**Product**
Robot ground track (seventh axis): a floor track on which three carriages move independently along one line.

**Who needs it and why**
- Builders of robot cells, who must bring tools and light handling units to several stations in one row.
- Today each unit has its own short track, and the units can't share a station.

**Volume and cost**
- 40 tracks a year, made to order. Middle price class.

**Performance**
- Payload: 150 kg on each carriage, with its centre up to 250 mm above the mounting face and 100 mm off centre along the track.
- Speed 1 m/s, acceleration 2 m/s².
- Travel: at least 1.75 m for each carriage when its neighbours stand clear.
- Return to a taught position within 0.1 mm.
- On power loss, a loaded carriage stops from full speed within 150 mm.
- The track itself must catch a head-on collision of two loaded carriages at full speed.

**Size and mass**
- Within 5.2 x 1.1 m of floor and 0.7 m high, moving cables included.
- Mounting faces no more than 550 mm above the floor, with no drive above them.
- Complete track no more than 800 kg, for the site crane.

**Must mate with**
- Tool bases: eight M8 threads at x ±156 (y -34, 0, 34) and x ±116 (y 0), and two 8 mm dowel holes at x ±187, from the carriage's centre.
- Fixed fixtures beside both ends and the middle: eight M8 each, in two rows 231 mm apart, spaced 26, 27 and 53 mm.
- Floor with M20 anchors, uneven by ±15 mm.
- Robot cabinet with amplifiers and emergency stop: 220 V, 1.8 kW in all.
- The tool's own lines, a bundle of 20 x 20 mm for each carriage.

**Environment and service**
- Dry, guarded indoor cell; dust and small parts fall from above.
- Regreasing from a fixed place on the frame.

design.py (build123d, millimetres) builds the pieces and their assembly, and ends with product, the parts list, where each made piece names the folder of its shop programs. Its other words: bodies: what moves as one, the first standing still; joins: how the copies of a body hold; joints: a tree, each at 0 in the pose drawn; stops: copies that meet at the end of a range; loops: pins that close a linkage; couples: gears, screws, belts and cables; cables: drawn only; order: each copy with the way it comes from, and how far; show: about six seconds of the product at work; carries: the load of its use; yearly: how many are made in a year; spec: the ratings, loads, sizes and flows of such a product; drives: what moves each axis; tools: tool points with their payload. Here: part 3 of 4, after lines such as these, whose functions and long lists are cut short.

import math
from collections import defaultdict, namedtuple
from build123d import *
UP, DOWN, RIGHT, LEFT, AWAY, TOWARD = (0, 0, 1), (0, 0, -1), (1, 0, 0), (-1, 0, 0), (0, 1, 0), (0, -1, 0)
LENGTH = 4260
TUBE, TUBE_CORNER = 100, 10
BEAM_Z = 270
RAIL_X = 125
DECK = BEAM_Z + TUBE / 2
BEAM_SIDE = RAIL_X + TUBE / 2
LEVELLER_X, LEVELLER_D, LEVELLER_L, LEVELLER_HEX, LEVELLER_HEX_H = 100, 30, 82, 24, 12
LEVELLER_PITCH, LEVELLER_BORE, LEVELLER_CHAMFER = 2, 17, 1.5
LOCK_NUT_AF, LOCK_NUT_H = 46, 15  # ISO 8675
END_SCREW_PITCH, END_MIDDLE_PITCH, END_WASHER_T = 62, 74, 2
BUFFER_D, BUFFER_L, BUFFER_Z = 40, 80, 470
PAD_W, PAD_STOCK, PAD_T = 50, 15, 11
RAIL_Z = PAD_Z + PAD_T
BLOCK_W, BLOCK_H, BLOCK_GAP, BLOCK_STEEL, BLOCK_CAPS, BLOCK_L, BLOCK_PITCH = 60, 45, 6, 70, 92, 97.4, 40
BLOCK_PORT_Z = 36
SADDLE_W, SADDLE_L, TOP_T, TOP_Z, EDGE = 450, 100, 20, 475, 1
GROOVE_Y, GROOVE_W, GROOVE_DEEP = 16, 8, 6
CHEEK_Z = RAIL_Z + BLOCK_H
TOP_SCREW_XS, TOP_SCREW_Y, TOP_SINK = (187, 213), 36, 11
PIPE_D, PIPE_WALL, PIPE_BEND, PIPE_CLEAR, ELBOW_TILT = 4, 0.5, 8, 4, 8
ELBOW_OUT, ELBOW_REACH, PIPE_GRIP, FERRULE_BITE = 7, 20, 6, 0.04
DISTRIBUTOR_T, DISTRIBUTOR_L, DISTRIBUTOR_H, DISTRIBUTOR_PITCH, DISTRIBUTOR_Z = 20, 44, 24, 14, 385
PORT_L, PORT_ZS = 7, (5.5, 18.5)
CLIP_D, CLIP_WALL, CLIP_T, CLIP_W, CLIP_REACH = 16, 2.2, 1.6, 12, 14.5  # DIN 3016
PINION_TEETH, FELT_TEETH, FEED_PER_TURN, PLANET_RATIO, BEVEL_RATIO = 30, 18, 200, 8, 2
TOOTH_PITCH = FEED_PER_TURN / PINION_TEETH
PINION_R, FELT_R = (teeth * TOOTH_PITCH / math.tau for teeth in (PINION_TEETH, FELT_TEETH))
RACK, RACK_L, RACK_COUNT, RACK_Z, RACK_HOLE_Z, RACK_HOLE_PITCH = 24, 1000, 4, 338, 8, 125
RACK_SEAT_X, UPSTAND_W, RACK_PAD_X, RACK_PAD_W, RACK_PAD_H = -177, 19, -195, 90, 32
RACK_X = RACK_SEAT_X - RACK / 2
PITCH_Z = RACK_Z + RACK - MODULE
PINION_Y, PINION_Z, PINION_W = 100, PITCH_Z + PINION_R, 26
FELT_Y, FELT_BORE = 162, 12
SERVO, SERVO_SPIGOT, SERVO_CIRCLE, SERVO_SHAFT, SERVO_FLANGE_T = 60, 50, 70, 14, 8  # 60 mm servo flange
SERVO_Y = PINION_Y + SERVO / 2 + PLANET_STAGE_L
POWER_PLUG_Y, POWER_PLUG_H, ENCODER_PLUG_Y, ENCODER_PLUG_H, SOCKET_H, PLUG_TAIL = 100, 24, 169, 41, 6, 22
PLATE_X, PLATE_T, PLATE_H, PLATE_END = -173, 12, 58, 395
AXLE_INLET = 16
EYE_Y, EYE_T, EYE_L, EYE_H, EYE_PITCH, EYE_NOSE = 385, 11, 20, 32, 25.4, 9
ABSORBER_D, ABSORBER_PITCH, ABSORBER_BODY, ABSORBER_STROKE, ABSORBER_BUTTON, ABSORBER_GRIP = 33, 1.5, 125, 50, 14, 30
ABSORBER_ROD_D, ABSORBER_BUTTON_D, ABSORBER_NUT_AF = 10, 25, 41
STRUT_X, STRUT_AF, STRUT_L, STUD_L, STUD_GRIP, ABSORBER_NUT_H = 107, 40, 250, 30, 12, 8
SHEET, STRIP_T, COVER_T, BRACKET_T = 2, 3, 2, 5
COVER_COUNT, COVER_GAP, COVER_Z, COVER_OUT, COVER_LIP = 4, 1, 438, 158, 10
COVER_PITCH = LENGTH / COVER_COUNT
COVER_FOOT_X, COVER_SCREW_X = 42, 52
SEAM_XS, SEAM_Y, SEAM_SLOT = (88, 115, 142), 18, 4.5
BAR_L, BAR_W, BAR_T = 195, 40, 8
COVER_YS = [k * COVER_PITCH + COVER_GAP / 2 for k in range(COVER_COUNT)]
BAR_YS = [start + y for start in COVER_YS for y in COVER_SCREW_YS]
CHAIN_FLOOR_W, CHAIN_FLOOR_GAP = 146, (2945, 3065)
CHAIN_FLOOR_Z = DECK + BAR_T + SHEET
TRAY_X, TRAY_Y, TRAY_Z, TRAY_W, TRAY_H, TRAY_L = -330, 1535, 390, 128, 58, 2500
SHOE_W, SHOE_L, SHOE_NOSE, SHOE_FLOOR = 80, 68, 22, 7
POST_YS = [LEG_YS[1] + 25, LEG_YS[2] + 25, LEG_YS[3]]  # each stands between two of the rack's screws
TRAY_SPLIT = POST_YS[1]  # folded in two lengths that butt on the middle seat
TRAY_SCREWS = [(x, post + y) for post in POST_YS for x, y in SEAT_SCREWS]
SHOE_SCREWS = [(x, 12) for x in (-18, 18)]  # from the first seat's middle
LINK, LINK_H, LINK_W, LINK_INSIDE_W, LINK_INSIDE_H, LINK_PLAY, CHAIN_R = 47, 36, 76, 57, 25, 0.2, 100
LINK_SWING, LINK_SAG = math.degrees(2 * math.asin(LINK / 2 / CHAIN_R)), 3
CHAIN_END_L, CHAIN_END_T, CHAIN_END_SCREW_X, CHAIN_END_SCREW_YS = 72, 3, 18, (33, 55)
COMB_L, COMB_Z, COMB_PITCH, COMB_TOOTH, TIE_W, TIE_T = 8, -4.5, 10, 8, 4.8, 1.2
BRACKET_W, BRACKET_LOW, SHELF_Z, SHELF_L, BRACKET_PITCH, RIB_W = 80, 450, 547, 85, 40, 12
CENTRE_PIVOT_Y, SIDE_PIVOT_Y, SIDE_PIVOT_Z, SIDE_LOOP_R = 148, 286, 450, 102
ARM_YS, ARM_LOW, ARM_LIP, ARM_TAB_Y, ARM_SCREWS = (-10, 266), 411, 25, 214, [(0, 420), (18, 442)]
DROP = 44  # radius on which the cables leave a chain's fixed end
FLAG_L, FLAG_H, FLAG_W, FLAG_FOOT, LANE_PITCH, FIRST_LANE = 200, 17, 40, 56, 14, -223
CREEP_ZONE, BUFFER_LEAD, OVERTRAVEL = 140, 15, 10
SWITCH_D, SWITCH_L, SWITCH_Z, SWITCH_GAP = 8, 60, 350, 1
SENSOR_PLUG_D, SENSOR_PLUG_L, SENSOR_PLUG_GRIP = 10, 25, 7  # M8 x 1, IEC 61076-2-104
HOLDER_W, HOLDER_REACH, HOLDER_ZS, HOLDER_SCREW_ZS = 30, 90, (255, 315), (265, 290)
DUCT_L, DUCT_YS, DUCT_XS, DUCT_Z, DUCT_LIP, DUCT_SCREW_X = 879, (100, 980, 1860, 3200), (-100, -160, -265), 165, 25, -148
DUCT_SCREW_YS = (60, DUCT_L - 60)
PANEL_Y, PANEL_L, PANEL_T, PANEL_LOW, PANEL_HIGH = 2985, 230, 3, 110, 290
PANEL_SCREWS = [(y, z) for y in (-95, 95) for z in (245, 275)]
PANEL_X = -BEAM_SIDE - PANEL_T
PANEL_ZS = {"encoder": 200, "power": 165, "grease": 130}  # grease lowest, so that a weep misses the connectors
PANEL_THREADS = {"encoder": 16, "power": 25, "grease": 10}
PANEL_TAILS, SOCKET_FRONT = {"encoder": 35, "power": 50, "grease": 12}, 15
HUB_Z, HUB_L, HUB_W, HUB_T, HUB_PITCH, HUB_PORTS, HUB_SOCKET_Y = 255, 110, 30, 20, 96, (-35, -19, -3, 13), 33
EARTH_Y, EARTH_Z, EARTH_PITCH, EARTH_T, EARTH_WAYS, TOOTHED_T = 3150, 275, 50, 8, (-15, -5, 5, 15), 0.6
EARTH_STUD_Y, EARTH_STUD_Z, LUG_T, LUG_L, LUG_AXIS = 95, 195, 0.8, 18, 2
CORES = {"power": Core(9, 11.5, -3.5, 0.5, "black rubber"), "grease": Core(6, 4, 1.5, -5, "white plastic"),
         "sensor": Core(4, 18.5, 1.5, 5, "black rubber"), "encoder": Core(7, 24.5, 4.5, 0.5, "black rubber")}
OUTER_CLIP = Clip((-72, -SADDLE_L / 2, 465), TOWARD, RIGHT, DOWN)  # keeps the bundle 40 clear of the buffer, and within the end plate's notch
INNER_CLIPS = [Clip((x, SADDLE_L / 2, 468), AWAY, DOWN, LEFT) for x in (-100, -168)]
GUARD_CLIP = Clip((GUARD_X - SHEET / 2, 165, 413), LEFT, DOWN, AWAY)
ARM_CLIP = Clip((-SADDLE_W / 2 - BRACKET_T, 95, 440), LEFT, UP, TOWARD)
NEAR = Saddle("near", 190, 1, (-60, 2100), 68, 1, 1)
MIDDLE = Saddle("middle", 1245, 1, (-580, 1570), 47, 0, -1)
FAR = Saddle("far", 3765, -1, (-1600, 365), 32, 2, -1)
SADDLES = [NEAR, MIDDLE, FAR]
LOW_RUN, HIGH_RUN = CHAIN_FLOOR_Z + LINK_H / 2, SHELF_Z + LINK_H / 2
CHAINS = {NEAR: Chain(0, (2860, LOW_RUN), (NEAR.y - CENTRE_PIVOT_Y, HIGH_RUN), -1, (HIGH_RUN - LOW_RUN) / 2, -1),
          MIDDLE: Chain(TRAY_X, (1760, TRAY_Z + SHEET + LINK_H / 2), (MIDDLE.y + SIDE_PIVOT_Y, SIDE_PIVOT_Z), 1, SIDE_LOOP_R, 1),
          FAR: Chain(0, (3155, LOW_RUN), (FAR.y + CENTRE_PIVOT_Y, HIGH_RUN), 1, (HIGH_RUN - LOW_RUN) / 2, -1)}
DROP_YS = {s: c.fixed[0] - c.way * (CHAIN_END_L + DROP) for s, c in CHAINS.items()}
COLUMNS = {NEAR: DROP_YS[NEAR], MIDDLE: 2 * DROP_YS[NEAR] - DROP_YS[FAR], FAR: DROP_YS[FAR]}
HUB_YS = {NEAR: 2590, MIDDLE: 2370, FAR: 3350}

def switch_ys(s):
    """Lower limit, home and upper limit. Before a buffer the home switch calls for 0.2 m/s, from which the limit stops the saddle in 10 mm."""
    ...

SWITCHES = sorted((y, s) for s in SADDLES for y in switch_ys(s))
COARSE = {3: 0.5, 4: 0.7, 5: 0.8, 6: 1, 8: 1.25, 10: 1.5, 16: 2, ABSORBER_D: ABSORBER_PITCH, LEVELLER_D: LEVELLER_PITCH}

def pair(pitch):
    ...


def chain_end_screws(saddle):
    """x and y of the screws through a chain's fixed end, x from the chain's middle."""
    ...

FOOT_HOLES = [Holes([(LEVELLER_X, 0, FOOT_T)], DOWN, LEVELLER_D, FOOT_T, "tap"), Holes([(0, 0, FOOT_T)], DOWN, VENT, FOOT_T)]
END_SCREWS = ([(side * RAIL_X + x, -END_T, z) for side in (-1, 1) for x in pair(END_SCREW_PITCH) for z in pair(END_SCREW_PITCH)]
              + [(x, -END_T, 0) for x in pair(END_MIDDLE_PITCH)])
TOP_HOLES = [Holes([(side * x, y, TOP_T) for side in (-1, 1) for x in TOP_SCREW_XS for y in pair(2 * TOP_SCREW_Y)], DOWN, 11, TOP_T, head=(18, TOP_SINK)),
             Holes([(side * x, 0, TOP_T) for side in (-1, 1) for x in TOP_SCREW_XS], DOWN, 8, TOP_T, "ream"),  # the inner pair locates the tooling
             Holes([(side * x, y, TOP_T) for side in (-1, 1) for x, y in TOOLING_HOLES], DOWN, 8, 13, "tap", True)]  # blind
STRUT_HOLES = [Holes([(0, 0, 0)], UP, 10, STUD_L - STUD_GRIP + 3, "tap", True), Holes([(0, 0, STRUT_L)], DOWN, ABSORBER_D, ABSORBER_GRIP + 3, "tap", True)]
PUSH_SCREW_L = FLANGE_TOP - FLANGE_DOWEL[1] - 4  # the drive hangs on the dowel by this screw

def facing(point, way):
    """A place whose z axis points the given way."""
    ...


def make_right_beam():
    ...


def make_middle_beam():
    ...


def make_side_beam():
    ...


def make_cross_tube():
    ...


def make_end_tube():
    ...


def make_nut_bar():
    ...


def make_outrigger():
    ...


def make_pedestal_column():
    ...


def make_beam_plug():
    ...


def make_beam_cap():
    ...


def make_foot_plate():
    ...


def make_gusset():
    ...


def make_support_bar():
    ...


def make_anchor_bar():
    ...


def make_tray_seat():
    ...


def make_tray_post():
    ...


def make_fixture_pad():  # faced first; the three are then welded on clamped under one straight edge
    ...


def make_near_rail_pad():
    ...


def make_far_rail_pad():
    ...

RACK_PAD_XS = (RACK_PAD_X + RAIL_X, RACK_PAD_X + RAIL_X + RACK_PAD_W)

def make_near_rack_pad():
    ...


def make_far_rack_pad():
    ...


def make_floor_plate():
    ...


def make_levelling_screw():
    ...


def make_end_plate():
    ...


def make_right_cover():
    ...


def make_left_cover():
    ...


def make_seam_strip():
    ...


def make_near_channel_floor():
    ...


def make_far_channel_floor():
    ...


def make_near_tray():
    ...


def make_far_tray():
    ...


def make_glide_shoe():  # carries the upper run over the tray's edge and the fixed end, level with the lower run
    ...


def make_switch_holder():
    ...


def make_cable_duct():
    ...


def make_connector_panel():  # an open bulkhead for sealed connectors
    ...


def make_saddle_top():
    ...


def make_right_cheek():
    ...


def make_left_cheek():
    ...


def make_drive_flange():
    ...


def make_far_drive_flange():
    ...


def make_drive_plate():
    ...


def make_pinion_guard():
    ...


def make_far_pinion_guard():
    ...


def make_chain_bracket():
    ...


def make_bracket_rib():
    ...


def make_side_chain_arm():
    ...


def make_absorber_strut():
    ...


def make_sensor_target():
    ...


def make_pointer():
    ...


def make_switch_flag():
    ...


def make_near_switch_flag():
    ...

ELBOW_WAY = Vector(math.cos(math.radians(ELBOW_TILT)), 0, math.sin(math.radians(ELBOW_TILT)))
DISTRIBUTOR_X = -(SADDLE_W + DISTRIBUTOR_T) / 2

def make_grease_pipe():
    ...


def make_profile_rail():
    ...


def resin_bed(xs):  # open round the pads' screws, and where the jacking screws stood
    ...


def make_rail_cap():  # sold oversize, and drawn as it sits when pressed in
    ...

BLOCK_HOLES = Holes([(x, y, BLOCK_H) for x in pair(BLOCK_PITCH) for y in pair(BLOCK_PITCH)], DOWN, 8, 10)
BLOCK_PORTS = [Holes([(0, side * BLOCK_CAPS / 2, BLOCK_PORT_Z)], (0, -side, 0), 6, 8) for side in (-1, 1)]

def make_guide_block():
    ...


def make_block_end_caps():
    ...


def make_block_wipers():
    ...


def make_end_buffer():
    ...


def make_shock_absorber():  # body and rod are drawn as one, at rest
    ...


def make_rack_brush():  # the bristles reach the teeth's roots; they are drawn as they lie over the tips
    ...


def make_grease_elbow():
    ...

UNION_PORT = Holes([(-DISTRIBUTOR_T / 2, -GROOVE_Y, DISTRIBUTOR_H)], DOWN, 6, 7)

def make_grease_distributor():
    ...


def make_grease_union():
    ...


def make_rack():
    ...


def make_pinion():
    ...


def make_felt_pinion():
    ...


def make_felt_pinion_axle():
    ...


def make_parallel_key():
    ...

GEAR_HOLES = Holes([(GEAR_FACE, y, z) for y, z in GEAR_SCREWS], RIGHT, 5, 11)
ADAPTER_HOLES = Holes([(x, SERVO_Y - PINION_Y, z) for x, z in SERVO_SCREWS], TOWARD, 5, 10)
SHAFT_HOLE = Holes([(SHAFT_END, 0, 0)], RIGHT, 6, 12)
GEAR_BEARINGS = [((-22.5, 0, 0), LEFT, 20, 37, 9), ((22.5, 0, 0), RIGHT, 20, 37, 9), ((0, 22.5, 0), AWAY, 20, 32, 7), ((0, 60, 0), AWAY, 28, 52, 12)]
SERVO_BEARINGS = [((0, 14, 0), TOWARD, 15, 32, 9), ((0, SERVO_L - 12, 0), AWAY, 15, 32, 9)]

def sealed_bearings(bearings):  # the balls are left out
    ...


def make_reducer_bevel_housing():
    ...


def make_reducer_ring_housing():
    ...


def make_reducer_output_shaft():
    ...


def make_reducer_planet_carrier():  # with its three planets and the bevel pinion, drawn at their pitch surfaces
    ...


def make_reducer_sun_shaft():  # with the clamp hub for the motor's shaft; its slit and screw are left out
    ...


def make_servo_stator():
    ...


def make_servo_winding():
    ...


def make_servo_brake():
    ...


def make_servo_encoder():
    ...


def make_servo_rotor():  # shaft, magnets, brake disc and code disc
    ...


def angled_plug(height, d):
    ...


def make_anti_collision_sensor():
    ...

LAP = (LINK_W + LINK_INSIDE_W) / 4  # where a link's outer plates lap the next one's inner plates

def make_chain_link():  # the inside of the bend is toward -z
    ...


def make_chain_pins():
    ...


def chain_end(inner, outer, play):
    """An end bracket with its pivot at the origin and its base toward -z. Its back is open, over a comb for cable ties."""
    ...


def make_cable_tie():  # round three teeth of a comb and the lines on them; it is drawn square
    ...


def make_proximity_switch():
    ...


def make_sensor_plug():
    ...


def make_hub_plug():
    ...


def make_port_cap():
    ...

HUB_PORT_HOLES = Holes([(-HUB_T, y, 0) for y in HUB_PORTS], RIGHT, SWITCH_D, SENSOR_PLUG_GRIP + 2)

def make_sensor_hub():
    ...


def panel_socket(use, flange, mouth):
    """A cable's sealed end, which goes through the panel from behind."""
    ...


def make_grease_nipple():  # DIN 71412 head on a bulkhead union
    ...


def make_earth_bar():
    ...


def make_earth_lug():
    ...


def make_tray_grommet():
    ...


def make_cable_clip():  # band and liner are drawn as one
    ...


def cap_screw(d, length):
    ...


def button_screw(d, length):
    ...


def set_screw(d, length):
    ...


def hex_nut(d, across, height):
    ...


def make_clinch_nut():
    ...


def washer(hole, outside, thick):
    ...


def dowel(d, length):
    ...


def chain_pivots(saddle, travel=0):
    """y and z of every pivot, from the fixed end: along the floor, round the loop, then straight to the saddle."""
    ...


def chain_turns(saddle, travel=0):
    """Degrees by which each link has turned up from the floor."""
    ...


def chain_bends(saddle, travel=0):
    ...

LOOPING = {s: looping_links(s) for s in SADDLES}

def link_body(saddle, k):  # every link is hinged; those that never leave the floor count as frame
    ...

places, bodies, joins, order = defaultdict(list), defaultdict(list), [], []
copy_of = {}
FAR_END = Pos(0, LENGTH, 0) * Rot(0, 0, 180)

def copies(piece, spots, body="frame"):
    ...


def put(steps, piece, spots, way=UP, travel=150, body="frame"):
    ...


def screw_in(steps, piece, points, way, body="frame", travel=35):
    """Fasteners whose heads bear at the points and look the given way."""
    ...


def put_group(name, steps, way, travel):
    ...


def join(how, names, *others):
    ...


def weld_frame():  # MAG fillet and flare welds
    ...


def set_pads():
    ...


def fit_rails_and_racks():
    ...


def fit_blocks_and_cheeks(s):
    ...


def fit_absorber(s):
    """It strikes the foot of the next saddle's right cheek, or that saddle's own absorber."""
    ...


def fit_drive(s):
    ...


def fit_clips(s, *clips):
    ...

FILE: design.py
def close_saddle(s):
    body, face = f"{s.name} saddle", -SADDLE_W / 2
    top = Pos(0, s.y, TOP_Z - TOP_T) * Rot(0, 0, 0 if s.side > 0 else 180)
    copy_of[s, "top"], = put(order, "Saddle top", [top], body=body)
    screw_in(order, "Cap screw M10x20", [(x, s.y + y, TOP_Z - TOP_SINK) for x, y, _ in TOP_HOLES[0].points], UP, body)
    pipe, = copies("Grease pipe", [Pos(0, s.y, TOP_Z)], body)
    order.append({"put": [pipe], "path": [list(ELBOW_WAY * PIPE_GRIP), [0, 0, 30], [0, -60, 0], [60, 0, 0], [0, 0, 200]]})
    steps = []
    put(steps, "Grease distributor", [Pos(face, s.y, DISTRIBUTOR_Z)], body=body)
    union, = screw_in(steps, "Grease union", [(DISTRIBUTOR_X, s.y - GROOVE_Y, DISTRIBUTOR_Z + DISTRIBUTOR_H)], UP, body)
    order.extend([{"group": f"{s.name} distributor", "steps": steps}, {"put": [f"@{s.name} distributor"], "path": [[0, 0, -PIPE_GRIP - 0.5], [-60, 0, 0]]}])
    join("crimp", [pipe], copy_of[s, "right", "elbow"], union)
    screw_in(order, "Cap screw M4x25", [(face - DISTRIBUTOR_T + 2, s.y + y, DISTRIBUTOR_Z + DISTRIBUTOR_H / 2) for y in pair(DISTRIBUTOR_PITCH)], LEFT, body, 30)
    if s is MIDDLE:
        put(order, "Side chain arm", [Pos(face, s.y, SIDE_PIVOT_Z)], UP, 100, body)
        screw_in(order, "Cap screw M6x12, thread lock", [(face - BRACKET_T, s.y + y, z) for y, z in ARM_SCREWS], LEFT, body, 15)
        fit_clips(s, ARM_CLIP)
    else:
        steps, bracket = [], top * Pos(0, -SADDLE_L / 2, SHELF_Z - TOP_Z + TOP_T)
        angle, = put(steps, "Chain bracket", [bracket], body=body)
        ribs = [bracket * Pos(x, -BRACKET_T, -BRACKET_T) for x in pair(BRACKET_W - BRACKET_T)]
        join("weld", put(steps, "Bracket rib", ribs, DOWN, 100, body), angle)
        put_group(f"{s.name} chain bracket", steps, UP, 100)
        heads = [(x, s.y - s.side * (SADDLE_L / 2 + BRACKET_T), TOP_Z - TOP_T / 2) for x in pair(BRACKET_PITCH)]
        screw_in(order, "Cap screw M8x16, thread lock", heads, (0, -s.side, 0), body)
        fit_clips(s, OUTER_CLIP, *INNER_CLIPS)


def hub_port(s, k):
    return -BEAM_SIDE - HUB_T, HUB_YS[s] + HUB_PORTS[k], HUB_Z


def fit_electrics():
    put(order, "Switch holder", [Pos(-BEAM_SIDE, y, HOLDER_ZS[0]) for y, _ in SWITCHES], DOWN, 120)
    screw_in(order, "Button screw M5x10, thread lock", [(-BEAM_SIDE - BRACKET_T, y, z) for y, _ in SWITCHES for z in HOLDER_SCREW_ZS], LEFT)
    lanes = [(FIRST_LANE - s.lane * LANE_PITCH, y) for y, s in SWITCHES]
    put(order, "Switch nut", [Pos(x, y, HOLDER_ZS[1]) for x, y in lanes], LEFT, 60)
    put(order, "Proximity switch", [Pos(x, y, SWITCH_Z) for x, y in lanes], DOWN, 140)
    screw_in(order, "Switch nut", [(x, y, HOLDER_ZS[1] - BRACKET_T) for x, y in lanes], DOWN)
    screw_in(order, "Sensor plug", [(x, y, SWITCH_Z - SWITCH_L) for x, y in lanes], DOWN)
    put(order, "Cable duct", [Pos(DUCT_SCREW_X, y, DECK - TUBE) for y in DUCT_YS], DOWN, 30)
    screw_in(order, "Button screw M5x10, thread lock", [(DUCT_SCREW_X, start + y, DECK - TUBE - SHEET) for start in DUCT_YS for y in DUCT_SCREW_YS], DOWN)
    put(order, "Sensor hub", [Pos(-BEAM_SIDE, y, HUB_Z) for y in HUB_YS.values()], LEFT, 60)
    screw_in(order, "Cap screw M4x25", [(-BEAM_SIDE - HUB_T + 2, hub + y, HUB_Z) for hub in HUB_YS.values() for y in pair(HUB_PITCH)], LEFT, travel=120)
    spare = hub_port(MIDDLE, -1)
    screw_in(order, "Hub plug", [hub_port(s, k) for s in SADDLES for k in range(len(HUB_PORTS)) if hub_port(s, k) != spare], LEFT)
    screw_in(order, "Port cap", [spare], LEFT)
    put(order, "Earth bar", [Pos(-BEAM_SIDE, EARTH_Y, EARTH_Z)], LEFT, 60)
    for piece, x in (("Toothed washer", -BEAM_SIDE - EARTH_T), ("Cap screw M5x16", -BEAM_SIDE - EARTH_T - TOOTHED_T)):
        screw_in(order, piece, [(x, EARTH_Y + y, EARTH_Z) for y in pair(EARTH_PITCH)], LEFT)

    steps = []
    put(steps, "Connector panel", [Pos(PANEL_X, PANEL_Y, PANEL_LOW)])
    earth_stud = Plane(origin=(PANEL_X, PANEL_Y + EARTH_STUD_Y, EARTH_STUD_Z), x_dir=UP, z_dir=LEFT)
    screw_in(steps, "Cap screw M5x16", [earth_stud.offset(-PANEL_T).origin], RIGHT)
    for piece, at in (("Toothed washer", 0), ("Earth lug", TOOTHED_T), ("Nut M5", TOOTHED_T + LUG_T)):
        put(steps, piece, [earth_stud.offset(at).location], LEFT, 35)
    put_group("connector panel", steps, LEFT, 100)
    screw_in(order, "Button screw M5x10, thread lock", [(PANEL_X, PANEL_Y + y, z) for y, z in PANEL_SCREWS], LEFT)
    for use, behind, before in (("power", "Power socket", "Panel nut M25"), ("encoder", "Encoder socket", "Panel nut M16")):
        put(order, behind, [facing((-BEAM_SIDE, y, PANEL_ZS[use]), LEFT) for y in COLUMNS.values()], RIGHT, 35)
        screw_in(order, before, [(PANEL_X, y, PANEL_ZS[use]) for y in COLUMNS.values()], LEFT)
    for piece, x, way in (("Grease nipple", PANEL_X, LEFT), ("Panel nut M10", -BEAM_SIDE, RIGHT)):
        screw_in(order, piece, [(x, y, PANEL_ZS["grease"]) for y in COLUMNS.values()], way)


def fit_covers_and_ends():
    put(order, "Near channel floor", [Pos(0, COVER_GAP, DECK + BAR_T)], TOWARD, CHAIN_FLOOR_GAP[0] + 50)
    put(order, "Far channel floor", [Pos(0, CHAIN_FLOOR_GAP[1], DECK + BAR_T)], AWAY, LENGTH - CHAIN_FLOOR_GAP[1] + 50)
    for piece, side in (("Right cover", 1), ("Left cover", -1)):
        for k, way in ((1, TOWARD), (0, TOWARD), (2, AWAY)):  # slid in from the ends, through the saddles
            steps = []
            section, = put(steps, piece, [Pos(0, COVER_YS[k], CHAIN_FLOOR_Z)])
            strip = Pos(side * SEAM_XS[1], COVER_YS[k + 1], COVER_Z - COVER_T - BRACKET_T)
            join("weld", put(steps, "Seam strip", [strip], AWAY, 50), section)  # short fillets underneath
            put_group(f"{piece.lower()} {k + 1}", steps, way, LENGTH / 2 + 50)
        put(order, piece, [Pos(0, COVER_YS[-1], CHAIN_FLOOR_Z)], AWAY, COVER_PITCH + 50)
        screw_in(order, "Button screw M5x10, thread lock", [(side * COVER_SCREW_X, y, CHAIN_FLOOR_Z + COVER_T) for y in BAR_YS], UP, travel=130)
        screw_in(order, "Button screw M4x6, thread lock", [(side * x, y + SEAM_Y, COVER_Z) for y in COVER_YS[1:] for x in SEAM_XS], UP)
    for name, end, inward, outward in (("near", Pos(), AWAY, TOWARD), ("far", FAR_END, TOWARD, AWAY)):
        steps, plate = [], end * Pos(0, 0, BEAM_Z)
        put(steps, "End plate", [plate])
        copy_of[name, "buffer"], _ = screw_in(steps, "End buffer", [(end * Pos(x, 0, BUFFER_Z)).position for x in pair(2 * RAIL_X)], inward)
        put_group(f"{name} end plate", steps, outward, 150)
        for piece, proud in (("Washer M10", 0), ("Cap screw M10x35", END_WASHER_T)):
            screw_in(order, piece, [(plate * Pos(x, y - proud, z)).position for x, y, z in END_SCREWS], outward)
    near_tray, = put(order, "Near tray", [Pos(TRAY_X, TRAY_Y, TRAY_Z)])
    put(order, "Far tray", [Pos(TRAY_X, TRAY_SPLIT, TRAY_Z)])
    for piece, z in (("Toothed washer", TRAY_Z + SHEET), ("Button screw M5x10, thread lock", TRAY_Z + SHEET + TOOTHED_T)):
        screw_in(order, piece, [(TRAY_X + x, y, z) for x, y in TRAY_SCREWS], UP, travel=80)
    join("snap", put(order, "Tray grommet", [Pos(TRAY_X, DROP_YS[MIDDLE], TRAY_Z + SHEET) * Rot(180, 0, 0)], UP, 80), near_tray)
    put(order, "Glide shoe", [Pos(TRAY_X, TRAY_Y, TRAY_Z + SHEET)])
    screw_in(order, "Cap screw M5x16", [(TRAY_X + x, POST_YS[0] + y, TRAY_Z + SHEET + SHOE_FLOOR) for x, y in SHOE_SCREWS], UP, travel=60)


def lay_chain(s):
    chain, pivots, body = CHAINS[s], chain_pivots(s), f"{s.name} saddle"
    heading, backward = Rot(0, 0, 0 if chain.way > 0 else 180), Rot(0, 0, 180 if chain.way > 0 else 0)
    fixed = Pos(chain.x, *chain.fixed) * backward
    moving = Pos(chain.x, *chain.moving) * backward * Rot(0, 180 if s is MIDDLE else 0, 0)
    for piece, screw, end, on in (("Chain fixed end", "Button screw M5x10", fixed, "frame"), ("Chain moving end", "Cap screw M5x8", moving, body)):
        way = tuple(round(v) for v in Plane(end).z_dir)
        bracket, = put(order, piece, [end], *((UP, 35) if way == UP else (AWAY, 90)), on)
        heads = [(end * Pos(x, y, CHAIN_END_T - LINK_H / 2)).position for x in pair(2 * CHAIN_END_SCREW_X) for y in CHAIN_END_SCREW_YS]
        screw_in(order, f"{screw}, thread lock", heads, way, on, 50)
        tie = copies("Cable tie", [Pos(chain.half * 1.5 * COMB_PITCH, 0, 0) * end * Pos(0, CHAIN_END_L - COMB_L / 2, COMB_Z)], on)
        order.append({"put": tie, "in_place": "tied"})
        join("tie", tie, bracket)
    if s is MIDDLE:
        screw_in(order, "Nut M5", [(TRAY_X + x, y, TRAY_Z) for x, y in chain_end_screws(s)], DOWN, travel=20)
    links = [copies("Chain link", [Pos(chain.x, *pivot) * heading * Rot(turn, 0, 0) * Rot(0, 180, 0)], link_body(s, k))[0]
             for k, (pivot, turn) in enumerate(zip(pivots, chain_turns(s)))]
    pins = [copies("Chain pins", [Pos(chain.x, *pivot)], link_body(s, k) if k < s.links else body)[0] for k, pivot in enumerate(pivots)]
    order.extend({"put": names, "in_place": "threaded"} for names in (links[::2], links[1::2], pins))


weld_frame()
set_pads()
fit_rails_and_racks()
for saddle in (MIDDLE, NEAR, FAR):
    fit_blocks_and_cheeks(saddle)
for saddle in SADDLES:
    fit_absorber(saddle)
    fit_drive(saddle)
    close_saddle(saddle)
fit_electrics()
fit_covers_and_ends()
for saddle in SADDLES:
    lay_chain(saddle)


# ================================================================ joints
def joints_of(s):
    body, name, pivots, chain = f"{s.name} saddle", s.name, chain_pivots(s), CHAINS[s]
    gear = [-RAIL_X, s.y + s.side * PINION_Y, PINION_Z]
    slide = {"name": f"{name} travel", "type": "slide", "on": "frame", "moves": body, "at": [0, s.y, CHEEK_Z], "axis": list(AWAY), "range": list(s.travel)}
    if s is NEAR:
        slide["after"] = {"middle travel": MIDDLE.travel[1]}
    if s is MIDDLE:
        slide["after"] = {"near travel": NEAR.travel[0] + BUFFER_LEAD}
    shafts = [("pinion", gear, RIGHT), ("planet carrier", gear, AWAY), ("rotor", gear, AWAY),
              ("felt pinion", [RACK_X, s.y + s.side * FELT_Y, PITCH_Z + FELT_R], RIGHT)]
    # The first link that moves cannot sag into the floor, so its sag is counted upward
    straightest = {k: -bend - (LINK_SAG if k > LOOPING[s][0] else 0) for k, bend in enumerate(chain_bends(s)) if k in LOOPING[s]}
    return [slide,
            *[{"name": f"{name} {part}", "type": "hinge", "on": body, "moves": f"{name} {part}", "at": at, "axis": list(axis)} for part, at, axis in shafts],
            *[{"name": link_body(s, k), "type": "hinge", "on": link_body(s, k - 1), "moves": link_body(s, k), "at": [chain.x, *pivots[k]],
               "axis": [chain.way, 0, 0], "range": [round(low, 2), round(low + LINK_SAG + LINK_SWING, 2)], "limp": True}
              for k, low in straightest.items()]]

def couples_of(s):
    name = s.name
    return [{"follows": f"{name} pinion", "drive": f"{name} travel", "ratio": -360 / FEED_PER_TURN, "between": [copy_of[s, "pinion"], copy_of["rack"]]},
            {"follows": f"{name} felt pinion", "drive": f"{name} travel", "ratio": -360 / (FELT_TEETH * TOOTH_PITCH),
             "between": [copy_of[s, "felt"], copy_of["rack"]]},
            {"follows": f"{name} planet carrier", "drive": f"{name} pinion", "ratio": s.side * BEVEL_RATIO,
             "between": [copy_of[s, "carrier"], copy_of[s, "output"]], "unit": True},
            {"follows": f"{name} rotor", "drive": f"{name} planet carrier", "ratio": PLANET_RATIO, "between": [copy_of[s, "sun"], copy_of[s, "carrier"]], "unit": True}]


# ================================================================ cables and hoses
def run(body, *stations):
    return [[body, list(point), list(Vector(way).normalized())] for point, way in stations]


def from_hub(s, k):
    """Out of a hub's plug, and down toward the duct."""
    x, y, z = hub_port(s, k)
    return [((x - SENSOR_PLUG_L, y, z), LEFT), ((x - 2 * SENSOR_PLUG_L, y, z - SENSOR_PLUG_L), DOWN)]


def frame_way(s, use):
    """From the connector panel or the hub to under the chain's fixed end."""
    core, drop_y = CORES[use], DROP_YS[s]
    x, lying = CHAINS[s].x + CHAINS[s].half * core.lane, DUCT_Z + core.d / 2 + 1
    if use == "sensor":
        way, duct_end = (1, DUCT_YS[2] + DUCT_L) if s is NEAR else (-1, DUCT_YS[3])
        return from_hub(s, -1) + [((-167, duct_end - 8 * way, lying), (0, way, 0)), ((-125, duct_end + 36 * way, lying), (1, 0.6 * way, 0)),
                                  ((x, drop_y - DROP * way, 200), (0, way, 0.4)), ((x, drop_y, 260), UP)]
    z = PANEL_ZS[use]
    start = [((PANEL_TAILS[use] - BEAM_SIDE, COLUMNS[s], z), RIGHT)]
    if s is not MIDDLE:
        return start + [((x - DROP, drop_y, z), RIGHT), ((x, drop_y, z + DROP), UP)]
    lane = -245 + core.lane  # round the panel's edge and along the duct
    return start + [((-81, COLUMNS[s] - DROP, z), TOWARD), ((-160, 2815 - core.lane, (z + 2 * lying) / 3 + 10), (-1, -0.4, 0)),
                    ((lane, 2720, lying), TOWARD), ((lane, drop_y + 300, lying), TOWARD), ((lane - 5, drop_y + 140, 205), (-0.4, -1, 0.3)), ((x, drop_y, 320), UP)]


def chain_cable(s, use):
    """Through the saddle's drag chain to the motor, the encoder, the sensor or the distributor."""
    core, chain, pivots = CORES[use], CHAINS[s], chain_pivots(s)
    x, comb, ahead = chain.x + chain.half * core.lane, chain.fixed[1] + COMB_Z + core.d / 2, (0, chain.way, 0)
    through = run("frame", *frame_way(s, use), ((x, DROP_YS[s], comb - DROP), UP),
                  *[((x, DROP_YS[s] + chain.way * (DROP + past), comb), ahead) for past in (0, COMB_L + CHAIN_END_T)])
    for k, (a, b) in enumerate(zip(pivots, pivots[1:])):
        if k == 0 or k >= LOOPING[s][0] - 1:
            through += run(link_body(s, k), ((x, (a[0] + b[0]) / 2, (a[1] + b[1]) / 2), (0, b[0] - a[0], b[1] - a[1])))
    return {"d": core.d, "finish": core.finish, "through": through + on_saddle(s, saddle_way(s, use))}


def in_clip(clip):
    centre = Vector(clip.screw) + Vector(clip.out) * (CLIP_D / 2 + CLIP_WALL) + Vector(clip.loop) * CLIP_REACH
    return [(centre + Vector(clip.along) * at, clip.along) for at in pair(CLIP_W)]


def in_bundle(core, across, stations):
    """One line's own way in a bundle that runs through the stations without twist."""
    way, across, last = [], Vector(across).normalized(), Vector(stations[0][1]).normalized()
    for point, heading in stations:
        heading = Vector(heading).normalized()
        across -= (last + heading) * (across.dot(heading) / (1 + last.dot(heading)))
        way.append((Vector(point) + across * core.across + heading.cross(across) * core.aside, heading))
        last = heading
    return way


# An end saddle's bundle goes down beside the bracket, under the top between the covers, and out along the face that no buffer strikes.
END_BUNDLE = [((-35, -40, 548), (-9, 5, -7)), ((-60, -49, 503), (-1, -5, -7)), *in_clip(OUTER_CLIP),
              ((-35, -33, 414), (6, 5, -2)), ((-15, 28, 426), (-1, 8, 8)), ((-60, 63, 455), (-5, 0, 1)),
              *in_clip(INNER_CLIPS[0]), *in_clip(INNER_CLIPS[1]), ((-230, 99, 444), (-4, 7, -7)), *in_clip(GUARD_CLIP)]
SIDE_BUNDLE = [((-274, 152, 463), (11, -4, 0)), *in_clip(ARM_CLIP), ((-245, 49, 415), (-1, 0, -10)), ((-246, 84, 377), (1, 9, -1)), *in_clip(GUARD_CLIP)]


def saddle_way(s, use):
    """From the chain's moving end onward; y counts from the saddle's middle toward its drive."""
    core, inlet_y, inlet_z = CORES[use], DISTRIBUTOR_L / 2 + PORT_L, DISTRIBUTOR_Z + PORT_ZS[1]
    x, comb = CHAINS[s].x + CHAINS[s].half * core.lane, COMB_Z + core.d / 2
    if s is MIDDLE:
        way = [((x, SIDE_PIVOT_Y - CHAIN_END_L + before, SIDE_PIVOT_Z - comb), TOWARD) for before in (COMB_L + CHAIN_END_T, 0)]
        bundle = in_bundle(core, (4, 11, -32), SIDE_BUNDLE)
    else:
        way = [((x, CHAIN_END_L - CENTRE_PIVOT_Y - before, HIGH_RUN + comb), AWAY) for before in (COMB_L + CHAIN_END_T, 0)]
        bundle = in_bundle(core, TOWARD, END_BUNDLE)
    if use == "grease" and s is NEAR:
        return way + bundle[:-3] + [((-229, 66, 443), (-5, 0, -9)), ((DISTRIBUTOR_X, inlet_y, inlet_z), TOWARD)]
    if use == "grease":  # the hose stands in a free arc, well above the buffer
        way += {MIDDLE: [((x, 60, 460), TOWARD), ((-275, -72, 463), (1, -0.3, -0.15))],
                FAR: [((-40, -40, HIGH_RUN + 5), (-1, 0, 0)), ((-200, -66, 510), (-1, -0.1, -1))]}[s]
        return way + [((DISTRIBUTOR_X - 2, -68, 428), (0.1, 0.4, -1)), ((DISTRIBUTOR_X, -inlet_y, inlet_z), AWAY)]
    socket_x, eye_x = -RAIL_X - SERVO / 2 - SOCKET_H, PLATE_X - EYE_T - EYE_NOSE - SENSOR_PLUG_L
    return way + bundle + {"power": [((socket_x - POWER_PLUG_H, SERVO_Y + POWER_PLUG_Y - PLUG_TAIL, PINION_Z), AWAY)],
                           "encoder": [((socket_x - ENCODER_PLUG_H, SERVO_Y + ENCODER_PLUG_Y - PLUG_TAIL, PINION_Z), AWAY)],
                           "sensor": [((eye_x - 20, EYE_Y - 20, PINION_Z), AWAY), ((eye_x, EYE_Y, PINION_Z), RIGHT)]}[use]


def on_saddle(s, stations):
    return run(f"{s.name} saddle", *[((x, s.y + s.side * y, z), (u, s.side * v, w)) for (x, y, z), (u, v, w) in stations])


def grease_tubes(s):
    """From the distributor to the left block and to the felt pinion."""
    port_y, port_z = DISTRIBUTOR_L / 2 + PORT_L, DISTRIBUTOR_Z + PORT_ZS[0]
    elbow_y, elbow_z = -BLOCK_L / 2 - ELBOW_OUT, RAIL_Z + BLOCK_PORT_Z
    to_block = [((DISTRIBUTOR_X, -port_y, port_z), TOWARD), ((-212, elbow_y - 3, elbow_z + 4), RIGHT), ((RACK_SEAT_X, elbow_y - 3, elbow_z + 1), RIGHT),
                ((-RAIL_X - ELBOW_REACH, elbow_y, elbow_z), RIGHT)]
    to_felt = [((DISTRIBUTOR_X, port_y, port_z), AWAY), ((DISTRIBUTOR_X + 5, 65, port_z - 12), (0.2, 1, -0.2)),
               ((RACK_X - RACK / 2 - AXLE_INLET, FELT_Y - 4.5, PITCH_Z + FELT_R), AWAY)]
    return [{"d": PIPE_D, "finish": "white plastic", "through": on_saddle(s, tube)} for tube in (to_block, to_felt)]


def switch_lead(k):
    """From the saddle's hub along the duct to a home or limit switch."""
    y, s = SWITCHES[k]
    stations = from_hub(s, switch_ys(s).index(y))
    start = stations[0][0][1]
    way = math.copysign(1, y - start)
    if abs(y - start) < 300:
        stations += [((-240, (start + y) / 2, 195), (0, way, 0))]
    else:
        lying = [((-172 - 5 * k, at, DUCT_Z + 3), (0, way, 0)) for at in (start + 110 * way, y - 170 * way)]
        if y < PANEL_Y < start:  # behind the panel it lies on the encoder sockets
            lying[1:1] = [((x, at, z), TOWARD) for x, at, z in ((-155, 3100, 211), (-155, 2850, 211), (-172 - 5 * k, 2660, DUCT_Z + 3))]
        stations += lying
    stations += [((FIRST_LANE - s.lane * LANE_PITCH, y, SWITCH_Z - SWITCH_L - SENSOR_PLUG_L), UP)]
    return {"d": CORES["sensor"].d, "finish": "black rubber", "through": run("frame", *stations)}


PANEL_EARTH = {"d": 3, "finish": "#8fbf26 plastic", "through": run(
    "frame", ((PANEL_X - TOOTHED_T - LUG_AXIS, PANEL_Y + EARTH_STUD_Y, EARTH_STUD_Z + LUG_L), UP), ((-205, EARTH_Y - 38, EARTH_Z - 8), (0, 1, 0.4)),
    ((-BEAM_SIDE - EARTH_T, EARTH_Y + EARTH_WAYS[0], EARTH_Z), RIGHT))}


STATIONS = [((1100, 1100, 300), 1.76), ((500, 300, -500), 1.44), ((0, 0, 0), 1.12)]  # travel of each saddle, seconds
SHOW_TICK, DWELL = 0.04, 0.48


def show():
    moves, start, last = [], (0, 0, 0), {}
    parked = {s: chain_bends(s) for s in SADDLES}
    for goal, seconds in STATIONS:
        count = round(seconds / SHOW_TICK)
        for k in range(1, count + 1):
            share = (1 - math.cos(math.pi * k / count)) / 2
            pose = {f"{s.name} travel": round(a + (b - a) * share, 2) for s, a, b in zip(SADDLES, start, goal)}
            for s in SADDLES:
                bends = chain_bends(s, pose[f"{s.name} travel"])
                pose |= {link_body(s, i): round(bends[i] - parked[s][i], 8) for i in LOOPING[s]}
            moves.append({"move": {joint: value for joint, value in pose.items() if last.get(joint) != value}, "seconds": SHOW_TICK, "steady": True})
            last = pose
        moves.append({"move": {"near travel": goal[0]}, "seconds": DWELL})
        start = goal
    return moves


# ================================================================ the list of pieces
S235, DC01, C45, POM = "mild steel S235", "steel DC01", "steel C45", "acetal (POM)"
WHITE, BLACK = "#e4e9e6 paint", "blackened steel"
GUIDE = "profile rail and carriage 30, standard, 4240 long, 38.7 kN"
REDUCER = "right-angle planetary reducer, 60 mm frame, ratio 16:1, 20 N m rated, 40 N m peak, 1500 N radial, 6000 rpm, with clamp hub"
MOTOR = "AC servo motor 60 mm, 220 V 600 W, 1.91 N m at 3000 rpm, 6000 rpm at most, with 24 V holding brake 2 N m and 23-bit absolute encoder"
OILER = "felt lubricating pinion, module 2, 18 teeth, left hand, on its axle"
RESIN = "steel-filled epoxy bedding resin for machine ways"
DRAG_CHAIN = "drag chain 25 x 57, pitch 47, radius 100, with pivoting end brackets"


def made(material, finish, *names):
    return {name: {"folder": name.lower().replace(" ", "_"), "material": material, "finish": finish} for name in names}


def bought(name, material, finish, grams, *threads):
    return {"bought": name, "material": material, "finish": finish, "grams": grams} | ({"threads": list(threads)} if threads else {})


def thread(male, d, pitch, start, end):
    return {"male": male, "d": d, "pitch": pitch, "from": list(start), "to": list(end)}


def stud(d, pitch, length):
    return thread(True, d, pitch, (0, 0, 0), (0, 0, -length))


def tapped(*patterns):
    return [thread(False, h.d, COARSE[h.d], point, Vector(point) + Vector(h.into) * h.depth) for h in patterns for point in h.points]


def fine_nut(name, finish, grams, d, pitch, height):
    return bought(name, "steel", finish, grams, thread(False, d, pitch, (0, 0, 0), (0, 0, height)))


pieces = {
    **made(S235, WHITE, "Right beam", "Middle beam", "Side beam", "Cross tube", "End tube", "Outrigger", "Pedestal column", "Beam plug", "Beam cap",
           "Foot plate", "Gusset", "Near rail pad", "Far rail pad", "Near rack pad", "Far rack pad", "Support bar", "Anchor bar", "Tray seat", "Tray post",
           "Floor plate", "End plate", "Chain bracket", "Bracket rib", "Side chain arm", "Seam strip", "Switch holder"),
    **made(DC01, WHITE, "Right cover", "Left cover", "Near channel floor", "Far channel floor", "Near tray", "Far tray",
           "Cable duct", "Connector panel", "Pointer", "Sensor target"),
    **made(DC01, BLACK, "Switch flag", "Near switch flag", "Pinion guard", "Far pinion guard"),
    **made(C45, BLACK, "Saddle top", "Right cheek", "Left cheek", "Levelling screw", "Absorber strut"),
    **made(S235, BLACK, "Drive plate", "Drive flange", "Far drive flange"),
    **made(S235, "steel", "Nut bar"),  # shut in its tube, where no paint reaches
    **made(S235, "#94701c steel", "Fixture pad"),  # a bare machined face under amber rust preventive
    **made(POM, "black plastic", "Glide shoe"),
    **made("copper", "copper", "Grease pipe"),
    "Rail pad bed": bought(RESIN, "epoxy", WHITE, 840),
    "Rack pad bed": bought(RESIN, "epoxy", WHITE, 1010),
    "Profile rail": bought(GUIDE, "bearing steel", "#565b5c steel", 18950),
    "Guide block": bought(GUIDE, "bearing steel", "ground steel", 820, *tapped(BLOCK_HOLES)),
    "Block end caps": bought(GUIDE, "acetal (POM)", "#1f6b3a plastic", 45, *tapped(*BLOCK_PORTS)),
    "Block wipers": bought(GUIDE, "steel", "#a81c28 plastic", 15),
    "Rail cap": bought("hole cap C8 for profile rail 30", "PA6", "#12966e plastic", 0.5),
    "End buffer": bought("polyurethane buffer 40 x 80, M8 stud", "polyurethane", "#d6dc46 plastic", 130, stud(8, 1.25, 12)),
    "Shock absorber": bought("self-compensating hydraulic shock absorber M33x1.5, stroke 50, 330 J, for 80 to 400 kg", "steel", BLACK, 630,
                             thread(True, ABSORBER_D, ABSORBER_PITCH, (0, 0, 0), (0, 0, ABSORBER_BODY))),
    "Absorber lock nut": fine_nut("lock nut M33x1.5, 41 across flats", BLACK, 38, ABSORBER_D, ABSORBER_PITCH, ABSORBER_NUT_H),
    "Rack brush": bought("lath brush 27 wide, PA6 back and bristles", "PA6", "light grey plastic", 7),
    "Grease elbow": bought("compression elbow M6 for 4 mm tube", "brass", "brass", 14, stud(6, 1, 8)),
    "Grease distributor": bought("metering grease distributor, two inlets, three outlets, with compression fittings", "brass", "brass", 170, *tapped(UNION_PORT)),
    "Grease union": bought("straight compression union M6 for 4 mm tube", "brass", "brass", 4, stud(6, 1, 5)),
    "Rack": bought("helical rack, module 2, right hand, hardened and ground, matched set of four 24 x 24 x 1000", "steel C45", BLACK, 16000),
    "Pinion": bought("helical pinion, module 2, 30 teeth, left hand, bore 16 keyed, hardened and ground", "case-hardening steel 16MnCr5", BLACK, 600),
    "Felt pinion": bought(OILER, "felt", "dark grey plastic", 12),
    "Felt pinion axle": bought(OILER, "steel", BLACK, 45, thread(True, 8, 1.25, (PLATE_X - RACK_X, 0, 0), (PLATE_X - RACK_X + 10, 0, 0))),
    "Parallel key": bought("parallel key DIN6885 A 5 x 5 x 20, steel C45", C45, "bright steel", 3.7),
    "Reducer bevel housing": bought(REDUCER, "aluminium", "aluminium", 400, *tapped(GEAR_HOLES)),
    "Reducer ring housing": bought(REDUCER, "steel", BLACK, 650, *tapped(ADAPTER_HOLES)),
    "Reducer bearings": bought(REDUCER, "bearing steel", "ground steel", 190),
    "Reducer output shaft": bought(REDUCER, "hardened steel", "ground steel", 270, *tapped(SHAFT_HOLE)),
    "Reducer planet carrier": bought(REDUCER, "hardened steel", "ground steel", 300),
    "Reducer sun shaft": bought(REDUCER, "hardened steel", "ground steel", 100),
    "Servo stator": bought(MOTOR, "aluminium", "black paint", 370),
    "Servo winding": bought(MOTOR, "copper", "copper", 760),
    "Servo bearings": bought(MOTOR, "bearing steel", "ground steel", 60),
    "Servo rotor": bought(MOTOR, "steel", "ground steel", 550),
    "Servo brake": bought(MOTOR, "steel", "black paint", 450),
    "Servo encoder": bought(MOTOR, "PBT-GF30", "black plastic", 90),
    "Motor power plug": bought("angled servo power and brake plug, 6 poles, keyed, 250 V 15 A", "PA6-GF30", "black plastic", 25),
    "Encoder plug": bought("angled encoder plug, 9 poles, keyed", "PA6-GF30", "black plastic", 25),
    "Anti collision sensor": bought("time-of-flight distance sensor 24 V, 1500 mm on black, 4-20 mA and PNP, with M8 connector", "PBT-GF30", "black plastic", 20,
                                    thread(True, SWITCH_D, 1, (-EYE_T, 0, 0), (-EYE_T - EYE_NOSE, 0, 0))),
    "Sensor plug": bought("moulded M8 sensor plug, 4 poles, keyed, IP67, 30 V 3 A", "polyurethane", "black plastic", 5,
                          thread(False, SWITCH_D, 1, (0, 0, 0), (0, 0, -SENSOR_PLUG_GRIP))),
    "Proximity switch": bought("inductive proximity switch M8, 24 V, PNP, normally closed, 2 mm", "stainless steel 304", "nickel", 18, stud(SWITCH_D, 1, SWITCH_L)),
    "Chain link": bought(DRAG_CHAIN, "PA6-GF30", "black plastic", 38),
    "Chain pins": bought(DRAG_CHAIN, "PA6-GF30", "#f2cf0a plastic", 2),
    "Chain fixed end": bought(DRAG_CHAIN, "PA6-GF30", "black plastic", 60),
    "Chain moving end": bought(DRAG_CHAIN, "PA6-GF30", "black plastic", 60),
    "Hub plug": bought("moulded M8 male plug, 4 poles, keyed, IP67, 30 V 3 A", "polyurethane", "black plastic", 5, stud(SWITCH_D, 1, SENSOR_PLUG_GRIP)),
    "Port cap": bought("sealing cap M8x1", "PA6", "black plastic", 0.8, stud(SWITCH_D, 1, SENSOR_PLUG_GRIP)),
    "Sensor hub": bought("potted distributor with four M8 sockets of 4 poles and an M12 connector of 12 poles, IP67, 30 V 1.5 A", "PBT-GF30", "black plastic", 95,
                         *[thread(False, SWITCH_D, 1, point, Vector(point) + Vector(RIGHT) * HUB_PORT_HOLES.depth) for point in HUB_PORT_HOLES.points]),
    "Power socket": bought("bulkhead power connector M23 with cable gland, 6 pins, earthed shell, IP67, 630 V, 28 A", "brass, nickel plated", "nickel", 140,
                           thread(True, PANEL_THREADS["power"], 1.5, (0, 0, 0), (0, 0, SOCKET_FRONT))),
    "Encoder socket": bought("screened M12 bulkhead socket with cable gland, A-coded, 8 poles, IP67, 30 V, 2 A", "brass, nickel plated", "nickel", 45,
                             thread(True, PANEL_THREADS["encoder"], 1.5, (0, 0, 0), (0, 0, SOCKET_FRONT))),
    "Grease nipple": bought("bulkhead grease nipple M10x1 for 6 mm hose", "zinc steel", "zinc steel", 16, stud(10, 1, PANEL_T + PANEL_TAILS["grease"])),
    "Earth bar": bought("earth terminal bar, 4 ways, 2.5 mm2", "brass", "brass", 45),
    "Earth lug": bought("insulated ring lug M5 for 2.5 mm2", "copper, tinned", "tin", 0.9),
    "Tray grommet": bought("open rubber grommet for a 70 x 70 opening in 2 mm sheet", "rubber EPDM", "black rubber", 8),
    "Cable clip": bought("P-clip DIN 3016, 16 x 12, rubber-lined steel, M5", "steel", "black rubber", 8.5),
    "Cable tie": bought("black nylon cable tie, 4.8 wide, cut off at its head", "PA6", "black plastic", 0.9),
    "Levelling lock nut": fine_nut("thin hexagon nut ISO 8675 M30x2", BLACK, 130, LEVELLER_D, LEVELLER_PITCH, LOCK_NUT_H),
    "Panel nut M25": fine_nut("panel nut M25x1.5", "nickel", 7, 25, 1.5, 3),
    "Panel nut M16": fine_nut("panel nut M16x1.5", "nickel", 3, 16, 1.5, 3),
    "Panel nut M10": fine_nut("panel nut M10x1", "zinc steel", 2, 10, 1, 3),
    "Toothed washer": bought("serrated lock washer DIN 6798 A 5.3, for earthing", "spring steel", "zinc steel", 0.3),
    "Pinion washer": bought("large washer ISO 7094 M6", "steel", BLACK, 5),
    **{name: {"bought": standard, "finish": BLACK} for name, standard in {
        "Pinion screw, thread lock": "ISO7380 M6x12", "Push screw, thread lock": "ISO4026 M6x16", "Strut stud, thread lock": "ISO4026 M10x30",
        "Nut M5": "ISO4032 M5", "Switch nut": "ISO4035 M8x1", "Washer M8": "ISO7089 M8", "Washer M10": "ISO7089 M10", "Clinch nut M5": "CLINCH M5"}.items()},
    **{name: {"bought": f"{standard} {name.split(',')[0].split()[-1]}", "finish": BLACK} for name in places for kind, standard in {
        "Cap screw": "ISO4762", "Button screw": "ISO7380", "Dowel": "ISO2338"}.items() if name.startswith(kind)},
}
pieces["Foot plate"]["threads"] = tapped(FOOT_HOLES[0])
pieces["Absorber strut"]["threads"] = tapped(*STRUT_HOLES)
pieces["Levelling screw"]["threads"] = [thread(True, LEVELLER_D, LEVELLER_PITCH, (0, 0, 0), (0, 0, LEVELLER_L - LEVELLER_HEX_H))]

if __name__ == "__main__":
    def placed(name, piece):
        return [place * piece for place in places[name]]

    assembly = Compound(children=[
        *placed("Right beam", make_right_beam()),  # Right beam
        *placed("Middle beam", make_middle_beam()),  # Middle beam
        *placed("Side beam", make_side_beam()),  # Side beam
        *placed("Cross tube", make_cross_tube()),  # Cross tube
        *placed("End tube", make_end_tube()),  # End tube
        *placed("Outrigger", make_outrigger()),  # Outrigger
        *placed("Pedestal column", make_pedestal_column()),  # Pedestal column
        *placed("Beam plug", make_beam_plug()),  # Beam plug
        *placed("Beam cap", make_beam_cap()),  # Beam cap
        *placed("Foot plate", make_foot_plate()),  # Foot plate
        *placed("Gusset", make_gusset()),  # Gusset
        *placed("Near rail pad", make_near_rail_pad()),  # Near rail pad
        *placed("Far rail pad", make_far_rail_pad()),  # Far rail pad
        *placed("Near rack pad", make_near_rack_pad()),  # Near rack pad
        *placed("Far rack pad", make_far_rack_pad()),  # Far rack pad
        *placed("Rail pad bed", resin_bed(pair(PAD_W))),  # Rail pad bed
        *placed("Rack pad bed", resin_bed((TUBE_CORNER - TUBE / 2, RACK_PAD_XS[1]))),  # Rack pad bed
        *placed("Support bar", make_support_bar()),  # Support bar
        *placed("Anchor bar", make_anchor_bar()),  # Anchor bar
        *placed("Tray seat", make_tray_seat()),  # Tray seat
        *placed("Tray post", make_tray_post()),  # Tray post
        *placed("Fixture pad", make_fixture_pad()),  # Fixture pad
        *placed("Floor plate", make_floor_plate()),  # Floor plate
        *placed("End plate", make_end_plate()),  # End plate
        *placed("Chain bracket", make_chain_bracket()),  # Chain bracket
        *placed("Bracket rib", make_bracket_rib()),  # Bracket rib
        *placed("Side chain arm", make_side_chain_arm()),  # Side chain arm
        *placed("Seam strip", make_seam_strip()),  # Seam strip
        *placed("Switch holder", make_switch_holder()),  # Switch holder
        *placed("Right cover", make_right_cover()),  # Right cover
        *placed("Left cover", make_left_cover()),  # Left cover
        *placed("Near channel floor", make_near_channel_floor()),  # Near channel floor
        *placed("Far channel floor", make_far_channel_floor()),  # Far channel floor
        *placed("Near tray", make_near_tray()),  # Near tray
        *placed("Far tray", make_far_tray()),  # Far tray
        *placed("Cable duct", make_cable_duct()),  # Cable duct
        *placed("Connector panel", make_connector_panel()),  # Connector panel
        *placed("Pointer", make_pointer()),  # Pointer
        *placed("Switch flag", make_switch_flag()),  # Switch flag
        *placed("Near switch flag", make_near_switch_flag()),  # Near switch flag
        *placed("Pinion guard", make_pinion_guard()),  # Pinion guard
        *placed("Far pinion guard", make_far_pinion_guard()),  # Far pinion guard
        *placed("Sensor target", make_sensor_target()),  # Sensor target
        *placed("Absorber strut", make_absorber_strut()),  # Absorber strut
        *placed("Saddle top", make_saddle_top()),  # Saddle top
        *placed("Right cheek", make_right_cheek()),  # Right cheek
        *placed("Left cheek", make_left_cheek()),  # Left cheek
        *placed("Levelling screw", make_levelling_screw()),  # Levelling screw
        *placed("Drive plate", make_drive_plate()),  # Drive plate
        *placed("Drive flange", make_drive_flange()),  # Drive flange
        *placed("Far drive flange", make_far_drive_flange()),  # Far drive flange
        *placed("Nut bar", make_nut_bar()),  # Nut bar
        *placed("Glide shoe", make_glide_shoe()),  # Glide shoe
        *placed("Grease pipe", make_grease_pipe()),  # Grease pipe
        *placed("Profile rail", make_profile_rail()),  # Profile rail
        *placed("Guide block", make_guide_block()),  # Guide block
        *placed("Block end caps", make_block_end_caps()),  # Block end caps
        *placed("Block wipers", make_block_wipers()),  # Block wipers
        *placed("Rail cap", make_rail_cap()),  # Rail cap
        *placed("End buffer", make_end_buffer()),  # End buffer
        *placed("Shock absorber", make_shock_absorber()),  # Shock absorber
        *placed("Absorber lock nut", hex_nut(ABSORBER_D, ABSORBER_NUT_AF, ABSORBER_NUT_H)),  # Absorber lock nut
        *placed("Rack brush", make_rack_brush()),  # Rack brush
        *placed("Grease elbow", make_grease_elbow()),  # Grease elbow
        *placed("Grease distributor", make_grease_distributor()),  # Grease distributor
        *placed("Grease union", make_grease_union()),  # Grease union
        *placed("Rack", make_rack()),  # Rack
        *placed("Pinion", make_pinion()),  # Pinion
        *placed("Felt pinion", make_felt_pinion()),  # Felt pinion
        *placed("Felt pinion axle", make_felt_pinion_axle()),  # Felt pinion axle
        *placed("Parallel key", make_parallel_key()),  # Parallel key
        *placed("Reducer bevel housing", make_reducer_bevel_housing()),  # Reducer bevel housing
        *placed("Reducer ring housing", make_reducer_ring_housing()),  # Reducer ring housing
        *placed("Reducer bearings", sealed_bearings(GEAR_BEARINGS)),  # Reducer bearings
        *placed("Reducer output shaft", make_reducer_output_shaft()),  # Reducer output shaft
        *placed("Reducer planet carrier", make_reducer_planet_carrier()),  # Reducer planet carrier
        *placed("Reducer sun shaft", make_reducer_sun_shaft()),  # Reducer sun shaft
        *placed("Servo stator", make_servo_stator()),  # Servo stator
        *placed("Servo winding", make_servo_winding()),  # Servo winding
        *placed("Servo bearings", sealed_bearings(SERVO_BEARINGS)),  # Servo bearings
        *placed("Servo rotor", make_servo_rotor()),  # Servo rotor
        *placed("Servo brake", make_servo_brake()),  # Servo brake
        *placed("Servo encoder", make_servo_encoder()),  # Servo encoder
        *placed("Motor power plug", angled_plug(POWER_PLUG_H, CORES["power"].d)),  # Motor power plug
        *placed("Encoder plug", angled_plug(ENCODER_PLUG_H, CORES["encoder"].d)),  # Encoder plug
        *placed("Anti collision sensor", make_anti_collision_sensor()),  # Anti collision sensor
        *placed("Sensor plug", make_sensor_plug()),  # Sensor plug
        *placed("Proximity switch", make_proximity_switch()),  # Proximity switch
        *placed("Chain link", make_chain_link()),  # Chain link
        *placed("Chain pins", make_chain_pins()),  # Chain pins
        *placed("Chain fixed end", chain_end(LINK_INSIDE_W / 2, LAP - LINK_PLAY / 2, LINK_PLAY)),  # Chain fixed end
        *placed("Chain moving end", chain_end(LAP + LINK_PLAY / 2, LINK_W / 2, 0)),  # Chain moving end
        *placed("Power socket", panel_socket("power", 30, 20)),  # Power socket
        *placed("Encoder socket", panel_socket("encoder", 19, 12)),  # Encoder socket
        *placed("Sensor hub", make_sensor_hub()),  # Sensor hub
        *placed("Hub plug", make_hub_plug()),  # Hub plug
        *placed("Port cap", make_port_cap()),  # Port cap
        *placed("Grease nipple", make_grease_nipple()),  # Grease nipple
        *placed("Earth bar", make_earth_bar()),  # Earth bar
        *placed("Earth lug", make_earth_lug()),  # Earth lug
        *placed("Tray grommet", make_tray_grommet()),  # Tray grommet
        *placed("Cable tie", make_cable_tie()),  # Cable tie
        *placed("Cable clip", make_cable_clip()),  # Cable clip
        *placed("Levelling lock nut", hex_nut(LEVELLER_D, LOCK_NUT_AF, LOCK_NUT_H)),  # Levelling lock nut
        *placed("Panel nut M25", hex_nut(25, 30, 3)),  # Panel nut M25
        *placed("Panel nut M16", hex_nut(16, 19, 3)),  # Panel nut M16
        *placed("Panel nut M10", hex_nut(10, 14, 3)),  # Panel nut M10
        *placed("Toothed washer", washer(5.3, 10, TOOTHED_T)),  # Toothed washer
        *placed("Pinion washer", washer(6.6, 22, 2)),  # Pinion washer
        *placed("Pinion screw, thread lock", button_screw(6, 12)),  # Pinion screw, thread lock
        *placed("Push screw, thread lock", set_screw(6, PUSH_SCREW_L)),  # Push screw, thread lock
        *placed("Strut stud, thread lock", set_screw(10, STUD_L)),  # Strut stud, thread lock

        *placed("Nut M5", hex_nut(5, 8, 4.7)),  # Nut M5
        *placed("Switch nut", hex_nut(8, 13, 4)),  # Switch nut
        *placed("Washer M8", washer(8.4, 16, 1.6)),  # Washer M8
        *placed("Washer M10", washer(10.5, 20, END_WASHER_T)),  # Washer M10
        *placed("Clinch nut M5", make_clinch_nut()),  # Clinch nut M5
        *placed("Cap screw M16x100", cap_screw(16, 100)),  # Cap screw M16x100
        *placed("Cap screw M6x16, thread lock", cap_screw(6, 16)),  # Cap screw M6x16, thread lock
        *placed("Cap screw M8x25", cap_screw(8, 25)),  # Cap screw M8x25
        *placed("Cap screw M6x30", cap_screw(6, 30)),  # Cap screw M6x30
        *placed("Dowel 8x24", dowel(8, 24)),  # Dowel 8x24
        *placed("Button screw M5x10, thread lock", button_screw(5, 10)),  # Button screw M5x10, thread lock
        *placed("Cap screw M8x20", cap_screw(8, 20)),  # Cap screw M8x20
        *placed("Cap screw M5x16", cap_screw(5, 16)),  # Cap screw M5x16
        *placed("Cap screw M3x16", cap_screw(3, 16)),  # Cap screw M3x16
        *placed("Button screw M4x6, thread lock", button_screw(4, 6)),  # Button screw M4x6, thread lock
        *placed("Cap screw M5x8, thread lock", cap_screw(5, 8)),  # Cap screw M5x8, thread lock
        *placed("Cap screw M10x20", cap_screw(10, 20)),  # Cap screw M10x20
        *placed("Cap screw M4x25", cap_screw(4, 25)),  # Cap screw M4x25
        *placed("Cap screw M8x16, thread lock", cap_screw(8, 16)),  # Cap screw M8x16, thread lock
        *placed("Cap screw M6x12, thread lock", cap_screw(6, 12)),  # Cap screw M6x12, thread lock
        *placed("Cap screw M3x8", cap_screw(3, 8)),  # Cap screw M3x8
        *placed("Cap screw M10x35", cap_screw(10, 35)),  # Cap screw M10x35
    ])

product = {
    "name": "Robot ground track (seventh axis) with three saddles",
    "yearly": 40,
    "pieces": pieces,
    "bodies": dict(bodies),
    "joins": joins,
    "joints": [joint for s in SADDLES for joint in joints_of(s)],
    "couples": [couple for s in SADDLES for couple in couples_of(s)],
    "loops": [{"between": [link_body(s, s.links - 1), f"{s.name} saddle"], "at": [CHAINS[s].x, *CHAINS[s].moving], "axis": list(RIGHT)} for s in SADDLES],
    "stops": [{"joint": f"{s.name} travel", "at": end, "between": [copy_of[s, "top"], copy_of[s.name, "buffer"]]}
              for s, end in ((NEAR, NEAR.travel[0]), (FAR, FAR.travel[1]))],
    # 4800 rpm gives 1 m/s. There the motor's 600 W are 1.19 N m; times 16 x 0.9 on a pinion of 31.83 radius that is 540 N.
    # The amplifier limits the peak to the reducer's 40 N m. Saddle and payload, 177 kg, have 9 times the rotor's inertia.
    # The saddles share the rails and the controller keeps them apart; each range is given as if its neighbours stood clear
    # Saddles, buffers and chains are open, so the track runs inside the robot's guarded cell
    "drives": [{"joint": f"{s.name} travel", "by": [copy_of[s, "stator"], copy_of[s, "rotor"]], "rated": 540, "peak": 1250, "speed": 1000, "brake": True}
               for s in SADDLES],
    # One block on each rail bears 1060 N m of pitch or yaw a saddle. A payload may bring a third of that in service.
    "tools": [{"on": copy_of[s, "top"], "at": [0, s.y, TOP_Z], "payload_kg": 150} for s in SADDLES],
    "carries": [{"on": [copy_of[s, "top"]], "newtons": 1500} for s in SADDLES],
